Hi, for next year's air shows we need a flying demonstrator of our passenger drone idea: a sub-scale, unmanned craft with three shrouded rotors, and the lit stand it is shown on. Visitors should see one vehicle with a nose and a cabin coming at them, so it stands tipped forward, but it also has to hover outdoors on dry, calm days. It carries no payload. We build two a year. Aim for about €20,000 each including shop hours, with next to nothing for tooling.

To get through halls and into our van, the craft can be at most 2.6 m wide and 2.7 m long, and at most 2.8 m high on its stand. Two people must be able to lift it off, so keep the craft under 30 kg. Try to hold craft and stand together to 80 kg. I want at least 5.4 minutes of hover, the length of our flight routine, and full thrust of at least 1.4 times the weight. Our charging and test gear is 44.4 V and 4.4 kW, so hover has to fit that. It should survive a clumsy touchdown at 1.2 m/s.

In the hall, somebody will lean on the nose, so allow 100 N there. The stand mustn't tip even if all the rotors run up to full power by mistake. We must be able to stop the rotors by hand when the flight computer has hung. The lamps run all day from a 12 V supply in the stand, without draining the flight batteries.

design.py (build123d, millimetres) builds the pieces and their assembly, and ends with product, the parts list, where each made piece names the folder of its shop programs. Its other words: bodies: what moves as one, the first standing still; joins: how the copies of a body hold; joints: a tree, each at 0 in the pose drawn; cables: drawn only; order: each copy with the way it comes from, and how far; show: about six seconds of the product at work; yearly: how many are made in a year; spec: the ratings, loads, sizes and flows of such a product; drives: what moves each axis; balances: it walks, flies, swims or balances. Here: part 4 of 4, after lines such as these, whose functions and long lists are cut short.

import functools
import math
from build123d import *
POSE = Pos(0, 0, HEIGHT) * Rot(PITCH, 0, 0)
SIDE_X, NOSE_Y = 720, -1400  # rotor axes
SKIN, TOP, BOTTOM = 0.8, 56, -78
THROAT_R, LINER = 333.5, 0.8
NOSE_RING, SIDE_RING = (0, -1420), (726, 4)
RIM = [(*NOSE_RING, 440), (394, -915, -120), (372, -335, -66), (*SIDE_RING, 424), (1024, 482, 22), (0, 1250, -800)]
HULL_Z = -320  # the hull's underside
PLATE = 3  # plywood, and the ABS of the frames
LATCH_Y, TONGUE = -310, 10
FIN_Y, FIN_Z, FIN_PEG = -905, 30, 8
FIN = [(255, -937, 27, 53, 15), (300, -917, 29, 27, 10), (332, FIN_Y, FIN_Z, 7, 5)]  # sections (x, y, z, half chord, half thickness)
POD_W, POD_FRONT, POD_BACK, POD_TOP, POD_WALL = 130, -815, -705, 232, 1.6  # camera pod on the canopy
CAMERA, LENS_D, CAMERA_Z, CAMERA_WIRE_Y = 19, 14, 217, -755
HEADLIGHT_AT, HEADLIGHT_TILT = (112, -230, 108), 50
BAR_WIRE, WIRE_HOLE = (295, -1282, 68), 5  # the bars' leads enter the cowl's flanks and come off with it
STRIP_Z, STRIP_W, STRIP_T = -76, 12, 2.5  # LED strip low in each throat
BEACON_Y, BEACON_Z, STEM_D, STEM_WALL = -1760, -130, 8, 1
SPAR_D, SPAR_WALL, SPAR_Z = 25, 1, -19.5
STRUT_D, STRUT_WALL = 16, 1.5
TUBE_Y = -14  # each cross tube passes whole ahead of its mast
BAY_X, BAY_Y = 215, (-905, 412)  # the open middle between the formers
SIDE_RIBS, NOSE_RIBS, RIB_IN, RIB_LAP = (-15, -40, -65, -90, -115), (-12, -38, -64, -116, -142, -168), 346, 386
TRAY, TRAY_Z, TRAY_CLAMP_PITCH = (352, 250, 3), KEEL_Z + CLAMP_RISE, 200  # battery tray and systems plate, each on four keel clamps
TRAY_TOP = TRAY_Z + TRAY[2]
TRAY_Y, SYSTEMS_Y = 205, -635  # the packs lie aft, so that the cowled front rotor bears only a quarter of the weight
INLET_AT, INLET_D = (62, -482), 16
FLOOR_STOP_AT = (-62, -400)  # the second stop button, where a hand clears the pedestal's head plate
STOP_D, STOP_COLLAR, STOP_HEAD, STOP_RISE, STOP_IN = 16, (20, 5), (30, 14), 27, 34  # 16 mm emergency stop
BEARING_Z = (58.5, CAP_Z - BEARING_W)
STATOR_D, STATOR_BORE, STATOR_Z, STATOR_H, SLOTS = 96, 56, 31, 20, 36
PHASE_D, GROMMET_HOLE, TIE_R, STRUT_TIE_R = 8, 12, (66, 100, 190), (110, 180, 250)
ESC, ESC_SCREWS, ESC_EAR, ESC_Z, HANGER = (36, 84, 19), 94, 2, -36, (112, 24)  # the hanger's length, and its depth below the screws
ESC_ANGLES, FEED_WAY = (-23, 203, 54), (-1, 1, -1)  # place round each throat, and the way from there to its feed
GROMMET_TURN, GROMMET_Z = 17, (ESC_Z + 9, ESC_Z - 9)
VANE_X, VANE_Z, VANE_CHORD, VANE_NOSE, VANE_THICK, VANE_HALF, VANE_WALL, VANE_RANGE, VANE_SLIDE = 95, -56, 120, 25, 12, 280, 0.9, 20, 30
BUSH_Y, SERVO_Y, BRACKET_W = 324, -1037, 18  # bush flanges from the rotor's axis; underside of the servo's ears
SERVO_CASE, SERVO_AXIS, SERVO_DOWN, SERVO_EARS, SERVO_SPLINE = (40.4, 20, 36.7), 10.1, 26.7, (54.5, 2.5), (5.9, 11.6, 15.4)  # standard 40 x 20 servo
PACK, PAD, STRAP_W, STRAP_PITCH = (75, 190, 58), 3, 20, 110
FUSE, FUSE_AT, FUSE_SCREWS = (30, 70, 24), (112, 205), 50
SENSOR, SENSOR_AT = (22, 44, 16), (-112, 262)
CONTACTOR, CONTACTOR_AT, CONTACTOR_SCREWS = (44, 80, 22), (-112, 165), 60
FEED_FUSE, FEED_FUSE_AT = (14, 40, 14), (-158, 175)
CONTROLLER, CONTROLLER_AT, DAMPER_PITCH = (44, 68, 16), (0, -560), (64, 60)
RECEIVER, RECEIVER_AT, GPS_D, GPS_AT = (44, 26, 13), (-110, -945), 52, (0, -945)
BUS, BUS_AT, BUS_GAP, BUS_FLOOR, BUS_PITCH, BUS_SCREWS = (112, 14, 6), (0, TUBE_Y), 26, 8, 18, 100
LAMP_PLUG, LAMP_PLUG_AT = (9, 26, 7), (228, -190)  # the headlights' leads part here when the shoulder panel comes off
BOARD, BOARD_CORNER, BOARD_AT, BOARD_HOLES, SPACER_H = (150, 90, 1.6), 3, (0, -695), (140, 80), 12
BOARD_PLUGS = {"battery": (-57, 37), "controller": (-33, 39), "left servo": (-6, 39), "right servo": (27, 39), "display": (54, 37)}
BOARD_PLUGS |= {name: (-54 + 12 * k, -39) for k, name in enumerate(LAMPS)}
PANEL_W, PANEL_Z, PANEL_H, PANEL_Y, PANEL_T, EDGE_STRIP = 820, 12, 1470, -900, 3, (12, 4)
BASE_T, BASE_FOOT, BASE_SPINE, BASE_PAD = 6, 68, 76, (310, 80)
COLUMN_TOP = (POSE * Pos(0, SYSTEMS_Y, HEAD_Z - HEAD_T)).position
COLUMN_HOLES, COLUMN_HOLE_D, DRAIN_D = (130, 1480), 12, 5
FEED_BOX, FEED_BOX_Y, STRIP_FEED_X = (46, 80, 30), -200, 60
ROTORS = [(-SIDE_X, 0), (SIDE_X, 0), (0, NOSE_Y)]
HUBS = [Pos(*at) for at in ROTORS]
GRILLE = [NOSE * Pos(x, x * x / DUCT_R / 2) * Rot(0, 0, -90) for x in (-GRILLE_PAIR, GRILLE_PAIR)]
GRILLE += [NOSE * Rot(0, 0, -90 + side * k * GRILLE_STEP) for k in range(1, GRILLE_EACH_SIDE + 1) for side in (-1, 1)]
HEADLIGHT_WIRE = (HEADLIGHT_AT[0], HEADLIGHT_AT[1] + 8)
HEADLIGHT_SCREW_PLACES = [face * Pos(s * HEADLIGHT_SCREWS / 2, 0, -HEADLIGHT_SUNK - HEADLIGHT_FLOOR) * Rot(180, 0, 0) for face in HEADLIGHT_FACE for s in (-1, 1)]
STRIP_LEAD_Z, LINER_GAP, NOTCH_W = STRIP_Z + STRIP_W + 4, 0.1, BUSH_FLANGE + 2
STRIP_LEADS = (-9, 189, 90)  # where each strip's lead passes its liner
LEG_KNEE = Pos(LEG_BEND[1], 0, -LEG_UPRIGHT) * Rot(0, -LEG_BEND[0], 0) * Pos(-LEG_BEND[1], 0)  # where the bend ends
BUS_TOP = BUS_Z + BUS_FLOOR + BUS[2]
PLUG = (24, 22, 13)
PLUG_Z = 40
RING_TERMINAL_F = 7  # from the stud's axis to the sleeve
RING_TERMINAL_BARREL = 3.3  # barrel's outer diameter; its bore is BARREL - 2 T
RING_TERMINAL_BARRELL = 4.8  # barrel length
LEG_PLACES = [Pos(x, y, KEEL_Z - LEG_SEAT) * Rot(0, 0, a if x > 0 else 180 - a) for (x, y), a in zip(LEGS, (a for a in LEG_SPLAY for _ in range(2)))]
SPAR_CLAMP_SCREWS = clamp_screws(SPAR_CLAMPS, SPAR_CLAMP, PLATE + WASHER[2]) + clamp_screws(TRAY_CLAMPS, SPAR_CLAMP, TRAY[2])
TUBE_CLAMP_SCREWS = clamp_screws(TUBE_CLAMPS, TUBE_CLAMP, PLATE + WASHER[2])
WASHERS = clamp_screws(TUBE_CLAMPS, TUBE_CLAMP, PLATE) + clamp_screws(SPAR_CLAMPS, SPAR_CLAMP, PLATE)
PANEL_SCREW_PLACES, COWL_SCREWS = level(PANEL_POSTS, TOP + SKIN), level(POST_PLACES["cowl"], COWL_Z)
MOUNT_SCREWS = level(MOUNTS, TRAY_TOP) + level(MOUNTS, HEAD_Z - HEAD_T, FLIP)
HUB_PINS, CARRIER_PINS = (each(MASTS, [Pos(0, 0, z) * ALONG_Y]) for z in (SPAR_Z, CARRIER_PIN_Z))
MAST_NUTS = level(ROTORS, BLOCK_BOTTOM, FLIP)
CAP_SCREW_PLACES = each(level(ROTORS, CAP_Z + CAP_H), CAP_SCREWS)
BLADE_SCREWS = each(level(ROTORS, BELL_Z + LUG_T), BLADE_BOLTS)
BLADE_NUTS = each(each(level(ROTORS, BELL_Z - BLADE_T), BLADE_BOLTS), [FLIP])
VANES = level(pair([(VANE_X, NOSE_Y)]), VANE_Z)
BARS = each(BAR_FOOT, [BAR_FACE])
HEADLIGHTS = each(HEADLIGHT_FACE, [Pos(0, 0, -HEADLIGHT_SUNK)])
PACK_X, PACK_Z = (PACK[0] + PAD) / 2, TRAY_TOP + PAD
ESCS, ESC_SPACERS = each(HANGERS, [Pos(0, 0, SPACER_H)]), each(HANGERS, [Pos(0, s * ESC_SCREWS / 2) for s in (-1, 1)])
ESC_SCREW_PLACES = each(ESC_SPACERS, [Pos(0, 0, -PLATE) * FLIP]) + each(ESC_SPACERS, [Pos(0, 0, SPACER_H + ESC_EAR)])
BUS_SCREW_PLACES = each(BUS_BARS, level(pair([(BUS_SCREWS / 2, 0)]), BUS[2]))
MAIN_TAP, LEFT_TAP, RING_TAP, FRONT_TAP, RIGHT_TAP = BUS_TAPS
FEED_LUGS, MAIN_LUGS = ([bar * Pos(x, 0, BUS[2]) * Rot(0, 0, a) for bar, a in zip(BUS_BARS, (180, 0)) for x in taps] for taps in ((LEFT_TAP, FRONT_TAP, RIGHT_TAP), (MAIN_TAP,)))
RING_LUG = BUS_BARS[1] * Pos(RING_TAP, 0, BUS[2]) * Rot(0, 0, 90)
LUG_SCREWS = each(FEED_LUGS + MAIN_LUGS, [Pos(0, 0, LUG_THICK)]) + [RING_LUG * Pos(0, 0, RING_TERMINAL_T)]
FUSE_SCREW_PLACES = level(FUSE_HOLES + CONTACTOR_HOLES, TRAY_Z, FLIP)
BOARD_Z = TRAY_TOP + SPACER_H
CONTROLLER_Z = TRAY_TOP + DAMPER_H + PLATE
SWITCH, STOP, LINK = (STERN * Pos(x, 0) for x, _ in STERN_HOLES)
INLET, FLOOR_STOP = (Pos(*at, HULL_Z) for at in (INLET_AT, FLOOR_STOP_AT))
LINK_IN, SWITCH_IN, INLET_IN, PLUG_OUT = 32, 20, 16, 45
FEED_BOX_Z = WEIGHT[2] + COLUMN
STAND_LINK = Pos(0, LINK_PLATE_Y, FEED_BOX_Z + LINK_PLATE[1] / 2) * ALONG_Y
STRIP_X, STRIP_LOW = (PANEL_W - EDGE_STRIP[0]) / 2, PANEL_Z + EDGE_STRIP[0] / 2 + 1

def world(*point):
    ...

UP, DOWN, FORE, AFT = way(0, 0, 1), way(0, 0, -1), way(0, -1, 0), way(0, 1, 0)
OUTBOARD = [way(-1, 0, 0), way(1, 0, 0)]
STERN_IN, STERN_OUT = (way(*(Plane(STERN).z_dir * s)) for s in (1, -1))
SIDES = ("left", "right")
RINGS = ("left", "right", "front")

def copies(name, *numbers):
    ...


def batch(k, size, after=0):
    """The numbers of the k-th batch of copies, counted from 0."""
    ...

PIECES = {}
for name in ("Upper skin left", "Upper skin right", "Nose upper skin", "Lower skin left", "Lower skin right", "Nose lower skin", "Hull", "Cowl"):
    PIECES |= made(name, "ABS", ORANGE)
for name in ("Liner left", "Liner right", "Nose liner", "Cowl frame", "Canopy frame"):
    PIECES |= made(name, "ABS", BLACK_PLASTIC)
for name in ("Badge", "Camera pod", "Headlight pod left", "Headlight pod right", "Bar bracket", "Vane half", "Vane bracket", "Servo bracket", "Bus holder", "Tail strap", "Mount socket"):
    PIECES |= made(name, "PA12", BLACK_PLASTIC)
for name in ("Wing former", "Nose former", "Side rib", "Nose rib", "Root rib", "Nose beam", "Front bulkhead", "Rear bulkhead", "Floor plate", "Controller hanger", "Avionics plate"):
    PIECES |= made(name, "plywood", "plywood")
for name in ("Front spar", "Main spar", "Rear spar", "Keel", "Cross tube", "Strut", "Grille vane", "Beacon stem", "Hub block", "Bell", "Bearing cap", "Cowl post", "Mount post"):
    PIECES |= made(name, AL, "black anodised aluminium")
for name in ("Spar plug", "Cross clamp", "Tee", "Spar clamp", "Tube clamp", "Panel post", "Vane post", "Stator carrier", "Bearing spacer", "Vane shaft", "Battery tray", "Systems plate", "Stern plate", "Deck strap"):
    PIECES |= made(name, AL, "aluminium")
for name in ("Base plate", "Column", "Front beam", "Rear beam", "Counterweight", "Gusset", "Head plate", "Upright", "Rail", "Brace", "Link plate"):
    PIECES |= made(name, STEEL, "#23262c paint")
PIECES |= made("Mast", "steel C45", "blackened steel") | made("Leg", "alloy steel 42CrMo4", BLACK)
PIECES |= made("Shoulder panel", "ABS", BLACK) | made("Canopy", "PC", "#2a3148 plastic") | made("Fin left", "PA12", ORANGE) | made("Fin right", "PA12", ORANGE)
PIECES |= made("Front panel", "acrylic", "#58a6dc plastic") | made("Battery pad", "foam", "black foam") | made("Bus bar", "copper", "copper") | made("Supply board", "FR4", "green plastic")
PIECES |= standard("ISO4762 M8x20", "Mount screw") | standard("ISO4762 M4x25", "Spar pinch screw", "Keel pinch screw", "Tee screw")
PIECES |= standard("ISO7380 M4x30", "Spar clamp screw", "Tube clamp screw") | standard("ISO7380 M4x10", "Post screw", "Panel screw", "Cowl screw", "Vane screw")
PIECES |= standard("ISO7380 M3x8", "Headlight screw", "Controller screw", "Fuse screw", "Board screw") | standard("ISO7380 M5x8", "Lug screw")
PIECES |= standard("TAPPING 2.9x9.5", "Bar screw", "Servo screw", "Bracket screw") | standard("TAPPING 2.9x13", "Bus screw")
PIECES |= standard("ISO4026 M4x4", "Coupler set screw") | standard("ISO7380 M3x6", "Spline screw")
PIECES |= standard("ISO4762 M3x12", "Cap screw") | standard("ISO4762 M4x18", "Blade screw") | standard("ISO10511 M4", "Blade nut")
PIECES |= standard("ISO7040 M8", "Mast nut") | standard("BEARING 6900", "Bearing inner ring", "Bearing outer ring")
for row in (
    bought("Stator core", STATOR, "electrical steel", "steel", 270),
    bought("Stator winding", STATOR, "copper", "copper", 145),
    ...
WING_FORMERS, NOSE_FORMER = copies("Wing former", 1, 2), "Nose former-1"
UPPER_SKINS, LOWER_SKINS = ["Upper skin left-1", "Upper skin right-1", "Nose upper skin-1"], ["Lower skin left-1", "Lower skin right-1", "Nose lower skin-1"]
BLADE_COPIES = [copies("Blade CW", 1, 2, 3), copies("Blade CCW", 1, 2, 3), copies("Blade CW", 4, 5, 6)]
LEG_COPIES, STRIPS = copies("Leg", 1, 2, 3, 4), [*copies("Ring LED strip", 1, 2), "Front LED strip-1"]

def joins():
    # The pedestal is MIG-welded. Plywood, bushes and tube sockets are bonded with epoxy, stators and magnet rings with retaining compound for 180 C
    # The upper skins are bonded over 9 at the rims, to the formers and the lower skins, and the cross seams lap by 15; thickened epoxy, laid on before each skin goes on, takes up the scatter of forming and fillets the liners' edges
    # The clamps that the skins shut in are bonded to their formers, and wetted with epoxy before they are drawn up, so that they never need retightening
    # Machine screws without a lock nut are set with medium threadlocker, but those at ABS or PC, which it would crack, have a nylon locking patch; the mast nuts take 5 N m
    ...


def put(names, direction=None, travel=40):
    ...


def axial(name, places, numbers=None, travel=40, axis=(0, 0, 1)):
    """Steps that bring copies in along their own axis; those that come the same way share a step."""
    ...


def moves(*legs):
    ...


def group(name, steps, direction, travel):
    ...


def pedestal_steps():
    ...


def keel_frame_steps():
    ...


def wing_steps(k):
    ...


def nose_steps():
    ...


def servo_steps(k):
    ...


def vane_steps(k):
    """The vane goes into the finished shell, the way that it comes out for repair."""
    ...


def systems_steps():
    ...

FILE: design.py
def power_steps():
    tray = put("Battery tray-1") + put(["Main fuse-1", "Feed fuse-1", "Current sensor-1", "Contactor-1", *copies("Battery pad", 1, 2)], UP) + axial("Fuse screw", FUSE_SCREW_PLACES, None, 15)
    bus = put("Bus holder-1") + put(copies("Bus bar", 1, 2), UP) + axial("Bus screw", BUS_SCREW_PLACES)
    bus += put([*copies("Feed lug", *batch(0, len(FEED_LUGS))), *copies("Main lug", 1, 2), "Ring terminal-1", "Terminal sleeve-1"], UP) + axial("Lug screw", LUG_SCREWS)
    steps = group("tray", tray, UP, 60) + axial("Spar clamp screw", SPAR_CLAMP_SCREWS, batch(3, 8))
    return steps + group("bus", bus, UP, 40) + axial("Clamp washer", WASHERS, batch(3, 4, len(TUBE_CLAMP_SCREWS))) + axial("Spar clamp screw", SPAR_CLAMP_SCREWS, batch(3, 4))


def bulkhead_steps(k):
    """A bulkhead with its two leg clamps, which are drawn up through the hatches once the legs are in."""
    name, screws = ("Front bulkhead", "Rear bulkhead")[k], batch(k, 4, 8)
    steps = put(f"{name}-1") + put(copies("Tube clamp", *batch(k, 2, 4)), AFT) + axial("Clamp washer", WASHERS, screws) + axial("Tube clamp screw", TUBE_CLAMP_SCREWS, screws)
    return group(name.lower(), steps, DOWN, 80)


def hull_steps():
    steps = put("Hull-1") + put("Floor plate-1", UP) + put(["Display inlet-1", "Stop button-2"], DOWN) + put(["Inlet nut-1", "Stop nut-2"], UP) + put("Stern plate-1", STERN_IN)
    steps += put(["Power link socket-1", "Arming switch-1", "Stop button-1"], STERN_OUT) + put(["Link socket nut-1", "Switch nut-1", "Stop nut-1"], STERN_IN)
    return group("hull", steps, DOWN, 450) + put(LEG_COPIES, DOWN, 280) + axial("Foot", [at * LEG_KNEE for at in LEG_PLACES], axis=(0, 0, -1))


def drive_steps(k):
    n = k + 1
    stator = put(f"Mast-{n}") + put(f"Stator carrier-{n}", UP, 80) + axial("Carrier pin", CARRIER_PINS, [n]) + put([f"Stator core-{n}", f"Stator winding-{n}"], UP, 60)
    steps = group(f"{RINGS[k]} stator", stator, UP, 60) + axial("Hub pin", HUB_PINS, [n]) + axial("Mast nut", MAST_NUTS, [n]) + put(f"Wave washer-{n}", UP)
    rotor = put(f"Bell-{n}") + put(f"Magnet ring-{n}", DOWN) + put([f"Bearing inner ring-{2 * n - 1}", f"Bearing outer ring-{2 * n - 1}"], UP) + put(f"Bearing spacer-{n}", UP)
    rotor += put([f"Bearing inner ring-{2 * n}", f"Bearing outer ring-{2 * n}"], UP) + put(BLADE_COPIES[k], DOWN)
    rotor += axial("Blade screw", BLADE_SCREWS, batch(k, 6)) + axial("Blade nut", BLADE_NUTS, batch(k, 6))
    steps += group(f"{RINGS[k]} rotor", rotor, UP, 90) + put(f"Circlip-{n}", UP, 10) + put(f"Bearing cap-{n}", UP) + axial("Cap screw", CAP_SCREW_PLACES, batch(k, 3))
    return steps + [{"put": copies("Cable tie", *batch(k, 3)), "in_place": "tied"}]


def cover_steps():
    steps = put(copies("Grille vane", *batch(0, len(GRILLE))), UP, 80)
    cowl = put("Cowl frame-1") + put(copies("Bar bracket", 1, 2), UP) + put(copies("Bar screw", 5, 6, 7, 8), DOWN)
    for k in (0, 1):
        facing = axial("Light bar", BARS, [k + 1])[0]["from"]
        cowl += put([f"Light bar-{k + 1}", f"Light bar LEDs-{k + 1}"], facing) + put(copies("Bar screw", *batch(k, 2)), facing)
    steps += group("cowl", cowl + put("Cowl-1", UP) + put("Badge-1", UP), UP, 60) + axial("Cowl screw", COWL_SCREWS)
    for k, side in enumerate(SIDES):
        steps += group(f"{side} fin", put(f"Fin {side}-1") + put(f"Fin strobe-{k + 1}", OUTBOARD[k], 15), OUTBOARD[k], 40)
    return steps


def panel_steps():
    panel = put("Shoulder panel-1")
    for k, side in enumerate(SIDES):
        pod = put(f"Headlight pod {side}-1") + axial("Headlight", HEADLIGHTS, [k + 1]) + axial("Headlight screw", HEADLIGHT_SCREW_PLACES, batch(k, 2))
        panel += group(f"{side} headlight", pod, UP, 40)
    return group("shoulder panel", panel, UP, 60) + axial("Panel screw", PANEL_SCREW_PLACES)


def craft_steps():
    steps = keel_frame_steps() + wing_steps(0) + wing_steps(1) + bulkhead_steps(0) + nose_steps() + servo_steps(0) + servo_steps(1)
    steps += bulkhead_steps(1) + put(copies("Root rib", 1, 2), DOWN, 80) + systems_steps() + power_steps() + hull_steps()
    # The harness is laid and taped down before the upper skins go on, with a tail and its plug left at each lamp and speed controller
    for skins, direction in ((LOWER_SKINS, DOWN), (UPPER_SKINS[::-1], UP)):
        steps += [step for skin in skins for step in put(skin, direction, 200)]
    steps += [{"put": ["Deck strap-1"], "path": moves((DOWN, 10), (AFT, 250), (UP, 60))}, {"put": ["Tail strap-1"], "path": moves((FORE, 160), (UP, 80))}]
    steps += put([*STRIPS, "Beacon-1"], DOWN, 80) + axial("Speed controller", ESCS, None, 30)
    steps += [{"put": step["put"], "path": moves((step["from"], 25), (DOWN, 100))} for step in axial("Controller screw", ESC_SCREW_PLACES, batch(1, 6))]
    return steps + vane_steps(0) + vane_steps(1) + drive_steps(0) + drive_steps(1) + drive_steps(2) + cover_steps()


def order():
    steps = pedestal_steps() + group("craft", craft_steps(), UP, 400) + axial("Mount screw", MOUNT_SCREWS, batch(0, 4))
    steps += put("Battery pack-1", UP, 150) + put("Battery pad-3", OUTBOARD[1], 10) + put("Battery pack-2", UP, 150)
    steps += [{"put": copies("Battery strap", 1, 2), "in_place": "threaded"}] + put(copies("Battery plug", 1, 2), FORE, 20) + panel_steps()
    camera = put("Camera pod-1") + [{"put": ["Camera-1"], "path": moves((AFT, 9), (DOWN, 50))}]
    canopy = put("Canopy frame-1") + put("Canopy-1", UP) + group("camera", camera, UP, 50)
    steps += [{"group": "canopy", "steps": canopy}, {"put": ["@canopy"], "path": moves((AFT, TONGUE + 4), (UP, 160))}]
    return steps + put("Canopy thumb screw-1", UP, 15) + put("Display plug-1", DOWN, 15) + put("Power link key-1", [0, 1, 0], 15)


def wire(size, colour, *corners, frame=POSE):
    """A fixed cable along straight runs, each corner rounded to four diameters where there is room."""
    corners = [(frame * Pos(p)).position for p in corners]
    runs = [b - a for a, b in zip(corners, corners[1:])]
    points = [(corners[0], runs[0])]
    for k, (before, after) in enumerate(zip(runs, runs[1:]), 1):
        room = min(before.length * (0.95 if k == 1 else 0.48), after.length * (0.95 if k == len(runs) - 1 else 0.48))
        back = min(max(4 * size * math.tan(math.radians(before.get_angle(after)) / 2), 2 * size), room)
        points += [(corners[k] - before.normalized() * back, before), (corners[k] + after.normalized() * back, after)]
    points.append((corners[-1], runs[-1]))
    return {"d": size, "finish": f"{colour} rubber", "through": [["frame", [round(v, 2) for v in p], [round(v, 4) for v in run.normalized()]] for p, run in points]}


def leads(colours, *corners):
    """Thin wires that run side by side."""
    shifts = [Vector(1, 1, 1) * 0.9 * (k - (len(colours) - 1) / 2) for k in range(len(colours))]
    return [wire(1.2, colour, *(tuple(Vector(p) + shift) for p in corners)) for colour, shift in zip(colours, shifts)]


LAMP_LEAD, SERVO_LEAD = ("red", "black"), ("brown", "red", "orange")


def point(place, *at):
    return tuple((place * Pos(*at)).position)

def duct(k, turn, r, z):
    """A point before or behind a liner, so many degrees from its speed controller toward the feed."""
    return point(HUBS[k] * Rot(0, 0, ESC_ANGLES[k] + FEED_WAY[k] * turn), r, 0, z)


def into_duct(k, z):
    """Behind a hanger, through a grommet and into the speed controller."""
    behind = [duct(k, -10, 364, z), duct(k, 5, 368, z)] if k < 2 else [duct(k, 2, 368, 7), duct(k, 4, 368, z)]
    return [*behind, duct(k, GROMMET_TURN, 361, z), duct(k, GROMMET_TURN, 308, z), point(ESCS[k], z - ESC_Z, FEED_WAY[k] * ESC[1] / 2, 9)]


def flank_strip(side, lane, *ys, z=3.5):
    """Along the inner strip of a wing former."""
    return [(side * (BAY_X + 3 + 3 * lane), y, z) for y in ys]


def on_box(at, size, side, across=0, floor=TRAY_TOP, high=11):
    """Where a lead meets the front (-1) or the back (1) of a bought box."""
    return at[0] + across, at[1] + side * size[1] / 2, floor + high


PACK_PLUG_Y, PACK_PLUG_Z = TRAY_Y - PACK[1] / 2 - PLUG[1], PACK_Z + PLUG_Z


def power_cables():
    y, z, lug_z, low, back = PACK_PLUG_Y, PACK_PLUG_Z, BUS_TOP + 4, TRAY_TOP + 11, TRAY_Y + TRAY[1] / 2 + 22
    plus, minus = BUS_AT[1] - BUS_GAP / 2 - 24, BUS_AT[1] + BUS_GAP / 2 + 24  # the lugs' ends
    link = lambda x, lane: [(lane, back, low), (lane, back, -80), point(LINK, x, 0, LINK_IN + 50), point(LINK, x, 0, LINK_IN)]
    out = [wire(8, "red", (6 - PACK_X, y, z), (6 - PACK_X, y - 28, z), (PACK_X - 6, y - 28, z), (PACK_X - 6, y, z)),
           wire(8, "red", (PACK_X + 6, y, z), (PACK_X + 6, y - 32, z), (FUSE_AT[0], y - 32, z), (FUSE_AT[0], y + 40, low), on_box(FUSE_AT, FUSE, -1)),
           wire(8, "red", on_box(FUSE_AT, FUSE, 1), *link(6, FUSE_AT[0])),
           wire(8, "red", on_box(SENSOR_AT, SENSOR, 1), *link(-6, SENSOR_AT[0])),
           wire(8, "red", on_box(SENSOR_AT, SENSOR, -1), on_box(CONTACTOR_AT, CONTACTOR, 1)),
           wire(8, "red", on_box(CONTACTOR_AT, CONTACTOR, -1), (CONTACTOR_AT[0], 70, low), (CONTACTOR_AT[0], 10, lug_z + 1), (CONTACTOR_AT[0], plus - 34, lug_z + 1), (MAIN_TAP, plus - 34, lug_z + 1), (MAIN_TAP, plus, lug_z + 1)),
           wire(8, "black", (-PACK_X - 6, y, z), (-PACK_X - 6, y - 22, z), (MAIN_TAP, minus + 20, lug_z + 1), (MAIN_TAP, minus, lug_z + 1))]
    for k, (s, tap) in enumerate(((-1, LEFT_TAP), (1, RIGHT_TAP))):
        red, black = GROMMET_Z[0], GROMMET_Z[1] - 1
        out += [wire(5.5, "red", (tap, plus, lug_z), (tap, plus - 50, lug_z), (s * 130, plus - 50, lug_z), (s * 200, plus - 45, red), *into_duct(k, red)),
                wire(5.5, "black", (tap, minus, lug_z), (tap, minus + 20, lug_z), (tap + s * 12, minus + 20, 42), (s * 130, minus + 20, 42), (s * 130, plus - 30, 30), (s * 200, plus - 38, black), *into_duct(k, black))]
    for colour, start, turn, lane, height in (("red", plus, plus - 24, 8, GROMMET_Z[0]), ("black", minus, minus + 20, 10, GROMMET_Z[1] - 1)):
        x = BAY_X + 3 + 3 * lane
        out.append(wire(5.5, colour, (FRONT_TAP, start, lug_z), (FRONT_TAP, turn, lug_z), (FRONT_TAP + 12, turn, 54), (170, turn, 54), (x, -110, 14), (x, -240, 5), (x, -820, 5), (x - 24, -920, 5),
                        (x - 24, -1050, 7), *into_duct(2, height)))
    fuse_front, fuse_back = (on_box(FEED_FUSE_AT, FEED_FUSE, s, high=7) for s in (-1, 1))
    tap = on_box(CONTACTOR_AT, CONTACTOR, 1, -15, high=7)
    out.append(wire(2.5, "red", tap, (tap[0], tap[1] + 14, tap[2]), (fuse_back[0], tap[1] + 14, tap[2]), fuse_back))
    ring_end = point(RING_LUG, RING_TERMINAL_F + RING_TERMINAL_BARRELL - 0.8, 0, RING_TERMINAL_BARREL / 2)
    for colour, lane, pole, start in (("red", 0, 2.5, [fuse_front, (fuse_front[0], 130, fuse_front[2]), (-200, 80, 8)]), ("black", 1, -2.5, [ring_end, (RING_TAP, minus + 10, ring_end[2]), (-8, minus + 10, 50), (-170, minus + 10, 50)])):
        out.append(wire(2.5, colour, *start, *flank_strip(-1, lane, -50, -500), *to_terminal("battery", pole)))
    beside, stator = (STRUT_D + PHASE_D) / 2 + 0.2, STATOR_Z - 4
    phases = lambda k, height: point(ESCS[k], height - ESC_Z, -FEED_WAY[k] * ESC[1] / 2, 10)
    for k, s in enumerate((-1, 1)):
        y, x = TUBE_Y - beside, s * (SIDE_X - 31)
        out.append(wire(PHASE_D, "black", phases(k, -26), duct(k, -18.2, 322, SPAR_Z), (s * (SIDE_X - 260), y, SPAR_Z), (x, y, SPAR_Z), (x, y, stator)))
    z = SPAR_Z - beside
    return out + [wire(PHASE_D, "black", phases(2, z), duct(2, -20, 318, z), (0, NOSE_Y + 312, z), (0, NOSE_Y + 95, z), (32, NOSE_Y + 62, z), (32, NOSE_Y + 24, z), (32, NOSE_Y + 24, stator))]


def board_point(plug, back=0, rise=8, across=0):
    return BOARD_AT[0] + BOARD_PLUGS[plug][0] + across, BOARD_AT[1] + BOARD_PLUGS[plug][1] + back, BOARD_Z + rise


def to_terminal(plug, across=0):
    return [board_point(plug, 70, 12, across), board_point(plug, 24, 6, across), board_point(plug, 4, 6, across)]


def from_board(plug, high=16):
    return [board_point(plug), board_point(plug, 0, high - BOARD_Z)]


def lamp_cables():
    out, lead_r = [], THROAT_R - STRIP_T / 2
    to_strip = lambda k: [point(HUBS[k] * Rot(0, 0, STRIP_LEADS[k]), r, 0, z) for r, z in ((THROAT_R + 14, STRIP_LEAD_Z), (lead_r - 2, STRIP_LEAD_Z), (lead_r - 2, STRIP_Z + STRIP_W / 2))]
    for k, (s, side) in enumerate(zip((-1, 1), SIDES)):
        out += leads(LAMP_LEAD, *from_board(f"{side} ring"), (s * 200, -715, 16), *flank_strip(s, 4, -670, -320), (s * 244, -230, 4), (s * 244, -70, 8), (s * 270, -60, 8), (s * 290, -60, -48), (s * 350, -60, -48), *to_strip(k))
        plug = [on_box((s * LAMP_PLUG_AT[0], LAMP_PLUG_AT[1]), LAMP_PLUG, end, floor=PLATE / 2, high=3.5) for end in (-1, 1)]
        out += leads(LAMP_LEAD, *from_board(f"{side} headlight", 20), (s * 200, -705, 20), *flank_strip(s, 3, -660, -240), plug[0])
        x, y = s * HEADLIGHT_WIRE[0], HEADLIGHT_WIRE[1]
        slack = [(s * 200, -140, 20), (s * 190, -120, -90), (s * 180, -90, -90), (s * 150, -100, 30)]  # lets the panel be lifted to reach the plugs
        out += leads(LAMP_LEAD, plug[1], (plug[1][0], plug[1][1] + 14, 8), *slack, (x, -150, 72), (x, y, 72), (x, y, HEADLIGHT_AT[2] + 4.5))
        x, y, z = BAR_WIRE
        ledge = [(s * (x - 32), y, z), (s * 296, -1205, z - 3), (s * 316, -1145, z - 3), (s * 296, -1098, z - 3), (s * 232, -1050, z - 3), (s * 130, -1048, z - 3), (s * 130, -985, z - 3)]
        out += leads(LAMP_LEAD, *from_board(f"{side} bar", 30), (s * 110, -930, 30), *ledge[::-1], (s * (x + 30), y, z), point(BARS[k], 0, 0, -14), point(BARS[k], 0, 0, 0))
        out += leads(LAMP_LEAD, *from_board(f"{side} fin", 24), (s * 200, -860, 24), (s * 225, FIN_Y, FIN_Z), (s * (FIN[-1][0] - 5.5), FIN_Y, FIN_Z))
    out += leads(LAMP_LEAD, *from_board("front ring"), (20, -885, 10), (20, -885, STRIP_LEAD_Z), (0, -1000, STRIP_LEAD_Z), *to_strip(2))
    round_nose = [point(Pos(*NOSE_RING) * Rot(0, 0, a), RIB_LAP - 15, 0, BOTTOM / 2 - 8) for a in range(144, 262, 13)]
    return out + leads(LAMP_LEAD, *from_board("beacon", 12), (-190, -885, 10), (-190, -885, BOTTOM / 2), (-235, -1030, BOTTOM / 2), *round_nose, (0, NOSE_RING[1] - 394, BOTTOM / 2),
                       (0, NOSE_RING[1] - 394, 18), (0, BEACON_Y, 18), (0, BEACON_Y, BEACON_Z + 10))


def signal_cables():
    out, z = [], CONTROLLER_Z + 9
    port = lambda s, along: [(CONTROLLER_AT[0] + s * reach, CONTROLLER_AT[1] + along, z) for reach in (CONTROLLER[0] / 2, 120)]
    for k, (s, side) in enumerate(zip((-1, 1), SIDES)):
        x, y = s * VANE_X + SERVO_AXIS, SERVO_Y + SERVO_DOWN - 4
        out += leads(SERVO_LEAD, *from_board(f"{side} servo", 36), (x + 11, -885, 14), (x + 11, -885, VANE_Z), (x + 11, y, VANE_Z), (x, y, VANE_Z))
        out.append(wire(2, "white", *port(s, 0), (s * 200, -540, 12), *flank_strip(s, 5, -500, -330, z=6), (s * 247, -230, 6), (s * 247, -100, 10), (s * 275, -88, 10), (s * 290, -88, GROMMET_Z[1] + 3), *into_duct(k, GROMMET_Z[1] + 3)))
        out.append(wire(2.5, "grey", *port(s, 12), (s * 195, -520, 16), *flank_strip(s, 0, -470, 0, z=7), (s * 160, 66, 30), (s * PACK_X, 66, 30), (s * PACK_X, PACK_PLUG_Y, PACK_PLUG_Z + 4.5)))
    out.append(wire(2, "white", *port(1, -12), (200, -600, 12), (236, -660, 6), (236, -820, 6), (212, -920, 6), (212, -1050, 7), *into_duct(2, GROMMET_Z[1] + 3)))
    front, back = (on_box(CONTROLLER_AT, CONTROLLER, s, floor=CONTROLLER_Z, high=9) for s in (-1, 1))
    receiver = lambda across: [(RECEIVER_AT[0] + across, -860, 8), on_box(RECEIVER_AT, RECEIVER, 1, across, PLATE / 2, 6)]
    sensor, kill = ((at[0] - size[0] / 2, at[1] - 28 * (size is CONTACTOR), TRAY_TOP + 11) for at, size in ((SENSOR_AT, SENSOR), (CONTACTOR_AT, CONTACTOR)))
    loop, stern = on_box(CONTACTOR_AT, CONTACTOR, 1, 15, high=17), TRAY_Y + TRAY[1] / 2 + 12
    slack = [(-40, -440, -220), (-70, -490, -220)]  # lets the canopy be laid aside
    return out + [wire(4, "grey", front, (0, front[1] - 24, z), board_point("controller", 0, 44), board_point("controller")),
                  wire(2.5, "grey", *port(-1, 22), (-190, -500, 20), *flank_strip(-1, 1, -450, 220, z=7), (-185, SENSOR_AT[1], 4), (-160, *sensor[1:]), sensor),
                  wire(2.5, "grey", *port(-1, -12), (-120, -760, 8), *receiver(10)),
                  wire(2, "grey", *receiver(-10)[::-1], *flank_strip(-1, 2, -770, 100, z=10), (-185, kill[1], 4), (-165, *kill[1:]), kill),
                  wire(3, "grey", *port(1, -22), (120, -760, 8), (40, -860, 8), (0, -890, 8), (0, GPS_AT[1] + GPS_D / 2, 8)),
                  wire(3, "grey", loop, (loop[0], loop[1] + 16, loop[2]), (-90, 240, loop[2]), (-90, stern, loop[2]), (-60, stern, -70), point(STOP, 3, 0, STOP_IN + 35), point(STOP, 3, 0, STOP_IN)),
                  wire(3, "grey", point(STOP, -3, 0, STOP_IN), point(STOP, -3, 0, STOP_IN + 16), point(SWITCH, 0, 0, STOP_IN + 16), point(SWITCH, 0, 0, SWITCH_IN)),
                  wire(3, "grey", point(STOP, 0, -4, STOP_IN), point(STOP, 0, -4, STOP_IN + 26), (0, 150, -220), (*FLOOR_STOP_AT, -240), point(FLOOR_STOP, 0, 0, STOP_IN)),
                  wire(2, "grey", back, (0, -440, z), *slack, (-70, -490, 60), (0, CAMERA_WIRE_Y, 150), (0, CAMERA_WIRE_Y, CAMERA_Z), (0, POD_FRONT + POD_WALL + CAMERA, CAMERA_Z)),
                  wire(5, "black", point(INLET, 0, 0, INLET_IN), (*INLET_AT, 12), *to_terminal("display"))]


def pedestal_cables():
    low, high = (BASE_T + z for z in COLUMN_HOLES)
    end, beyond = (tuple(world(*INLET_AT, HULL_Z - PLUG_OUT - more)) for more in (0, 60))
    box_front, strip_y, floor, outlet = FEED_BOX_Y - FEED_BOX[1] / 2, PANEL_Y - PANEL_T - 2, Location(), FEED_BOX_Z + 16
    out = [wire(6, "black", (0, box_front, outlet), (0, box_front - 24, outlet), (0, box_front - 50, low), (0, COLUMN_TOP.Y - 10, low), (0, COLUMN_TOP.Y - 10, high), (0, COLUMN_TOP.Y + 120, high), beyond, end, frame=floor),
           wire(4, "black", (FEED_BOX[0] / 2, FEED_BOX_Y, outlet), (70, FEED_BOX_Y, outlet), (175, box_front - 20, 9), (175, COLUMN_TOP.Y - 80, 9), (STRIP_FEED_X, PANEL_Y + 200, 9), (STRIP_FEED_X, PANEL_Y + 90, STRIP_LOW),
                (STRIP_FEED_X, PANEL_Y - PANEL_T, STRIP_LOW), frame=floor),
           wire(4, "black", (0, FEED_BOX_Y + FEED_BOX[1] / 2, outlet), (0, FEED_BOX_Y + FEED_BOX[1] / 2 + 25, outlet), point(STAND_LINK, 0, 0, LINK_IN + 25), point(STAND_LINK, 0, 0, LINK_IN), frame=floor)]
    corner = STRIP_X - EDGE_STRIP[0] / 2
    return out + [wire(2, "white", (s * (corner - 2), strip_y, STRIP_LOW), (s * corner, strip_y, STRIP_LOW), frame=floor) for s in (-1, 1)]


def rotor_body(k):
    n = k + 1
    return [f"Bell-{n}", f"Magnet ring-{n}", f"Bearing spacer-{n}", f"Bearing cap-{n}", *copies("Bearing outer ring", *batch(k, 2)), *copies("Cap screw", *batch(k, 3)),
            *BLADE_COPIES[k], *copies("Blade screw", *batch(k, 6)), *copies("Blade nut", *batch(k, 6))]


def vane_body(k):
    n = k + 1
    return [f"Vane shaft-{n}", f"Servo output-{n}", f"Servo coupler-{n}", f"Spline screw-{n}", f"Coupler set screw-{n}", *copies("Vane half", *batch(k, 2)), *copies("Vane pin", *batch(k, 2))]


def flying(turns, left, right):
    """The rotors after so many turns (the right one runs against the others), and the two vanes' angles."""
    return {"left rotor": -360 * turns, "right rotor": 360 * turns, "front rotor": -360 * turns, "left vane": left, "right vane": right}


product = {
    "name": "Three-ring shrouded VTOL demonstrator on its pedestal",
    "yearly": 2,
    "pieces": PIECES,
    "bodies": {"frame": [], **{f"{ring} rotor": rotor_body(k) for k, ring in enumerate(RINGS)}, **{f"{side} vane": vane_body(k) for k, side in enumerate(SIDES)}},
    "joins": joins(),
    "joints": [*({"name": f"{ring} rotor", "type": "hinge", "on": "frame", "moves": f"{ring} rotor", "at": world(*at, BEARING_Z[0]), "axis": UP} for ring, at in zip(RINGS, ROTORS)),
               *({"name": f"{side} vane", "type": "hinge", "on": "frame", "moves": f"{side} vane", "at": world(*at.position), "axis": AFT, "range": [-VANE_RANGE, VANE_RANGE]} for side, at in zip(SIDES, VANES))],
    # Direct drive, 0.068 N m an ampere. An open rotor gives 103 N at 4570 rpm and 3.3 N m (48 A), and 144 N at 5400 rpm and 4.6 N m (68 A)
    # The cowl roofs half of the front throat and takes back about a third of that rotor's thrust, so the centre of gravity lies at y = -350
    # With wires and paint the craft weighs 24 kg: it hovers on 2 x 88 + 59 N, at 2.8 N m on each motor, and full thrust is 1.6 times its weight
    # The vanes give about 10 N m of yaw, of which 3 cancel the front rotor's torque
    "drives": [*({"joint": f"{ring} rotor", "by": [f"Stator core-{k + 1}", f"Magnet ring-{k + 1}"], "rated": 3.3, "peak": 4.6, "speed": 5400 * 6} for k, ring in enumerate(RINGS)),
               *({"joint": f"{side} vane", "by": [f"Servo case-{k + 1}", f"Servo output-{k + 1}"], "rated": 0.65, "peak": 2, "speed": 400} for k, side in enumerate(SIDES))],
    "balances": True,
    # Rails
    # 44.4 V, 100 A in hover, 205 A for 10 s at most: two packs in series, slow 200 A fuse beside them, link key (the isolator), current sensor, contactor and bus bars, on 16 mm2
    #   each speed controller (100 A) on a twisted pair of 6 mm2 from the bus bars; each motor on three 4 mm2 cores in one sleeve; no brake, no encoder
    #   the contactor cuts all drives, without the flight controller, when either stop button or the arming switch opens its loop, or on the receiver's kill channel
    #   the supply board (2 A) from the contactor's unswitched tap, through a 5 A fuse, on 1 mm2; each of its four converters has its own fuse
    # 12 V, 2.7 A from the supply board, or from the pedestal's feed box on display: headlights and ring strips on one switch, bars, fins and beacon on another
    #   the feed box has one 4 A fuse for the craft's lamps and one for the pedestal's edge lights (3 A)
    #   its feed runs through the pedestal's link socket, and the display plug's third contact shuts off the supply board's own 12 V, so no lamp lights while the link key is in the craft
    # 7.4 V, 3 A twice from the supply board: one converter for each servo, with its pulses in the same lead; the pins are ground, plus, pulse, as in a standard servo lead
    # 5 V, 1 A from the supply board: flight controller, and from it radio, satellite receiver, current sensor, camera and the three throttle leads
    # The flight controller reads the battery's voltage from the board's divider, and cell voltages and temperature from each pack's data lead
    # The display plug's third contact tells it that the craft is on the pedestal, where it holds the rotors to 1200 rpm (7 N each)
    # Leads that run side by side in one sleeve are drawn as one cable, and the tape that holds them to the plywood every 100 is left out
    "cables": power_cables() + lamp_cables() + signal_cables() + pedestal_cables(),
    "order": order(),
    # Lit as in the hall, then moved as in flight
    "show": [{"light": True, "seconds": 0.8}, {"move": flying(1, 0, 0), "seconds": 1.2}, {"move": flying(4, VANE_RANGE, VANE_RANGE), "seconds": 1.3, "steady": True},
             {"move": flying(8, -VANE_RANGE, -VANE_RANGE), "seconds": 1.6, "steady": True}, {"move": flying(10, 0, 0), "seconds": 1.2}],
    "spec": {"grams": 80000, "volts": 44.4, "watts": 4400, "run_hours": 0.09,
             "loads": [*({"on": f"Bell-{n}", "newtons": 144, "way": UP} for n in (1, 2, 3)), {"on": NOSE_FORMER, "newtons": 100, "way": DOWN, "at": world(0, NOSE_RING[1] - RIM[0][2] + 10, 0)}]},
}
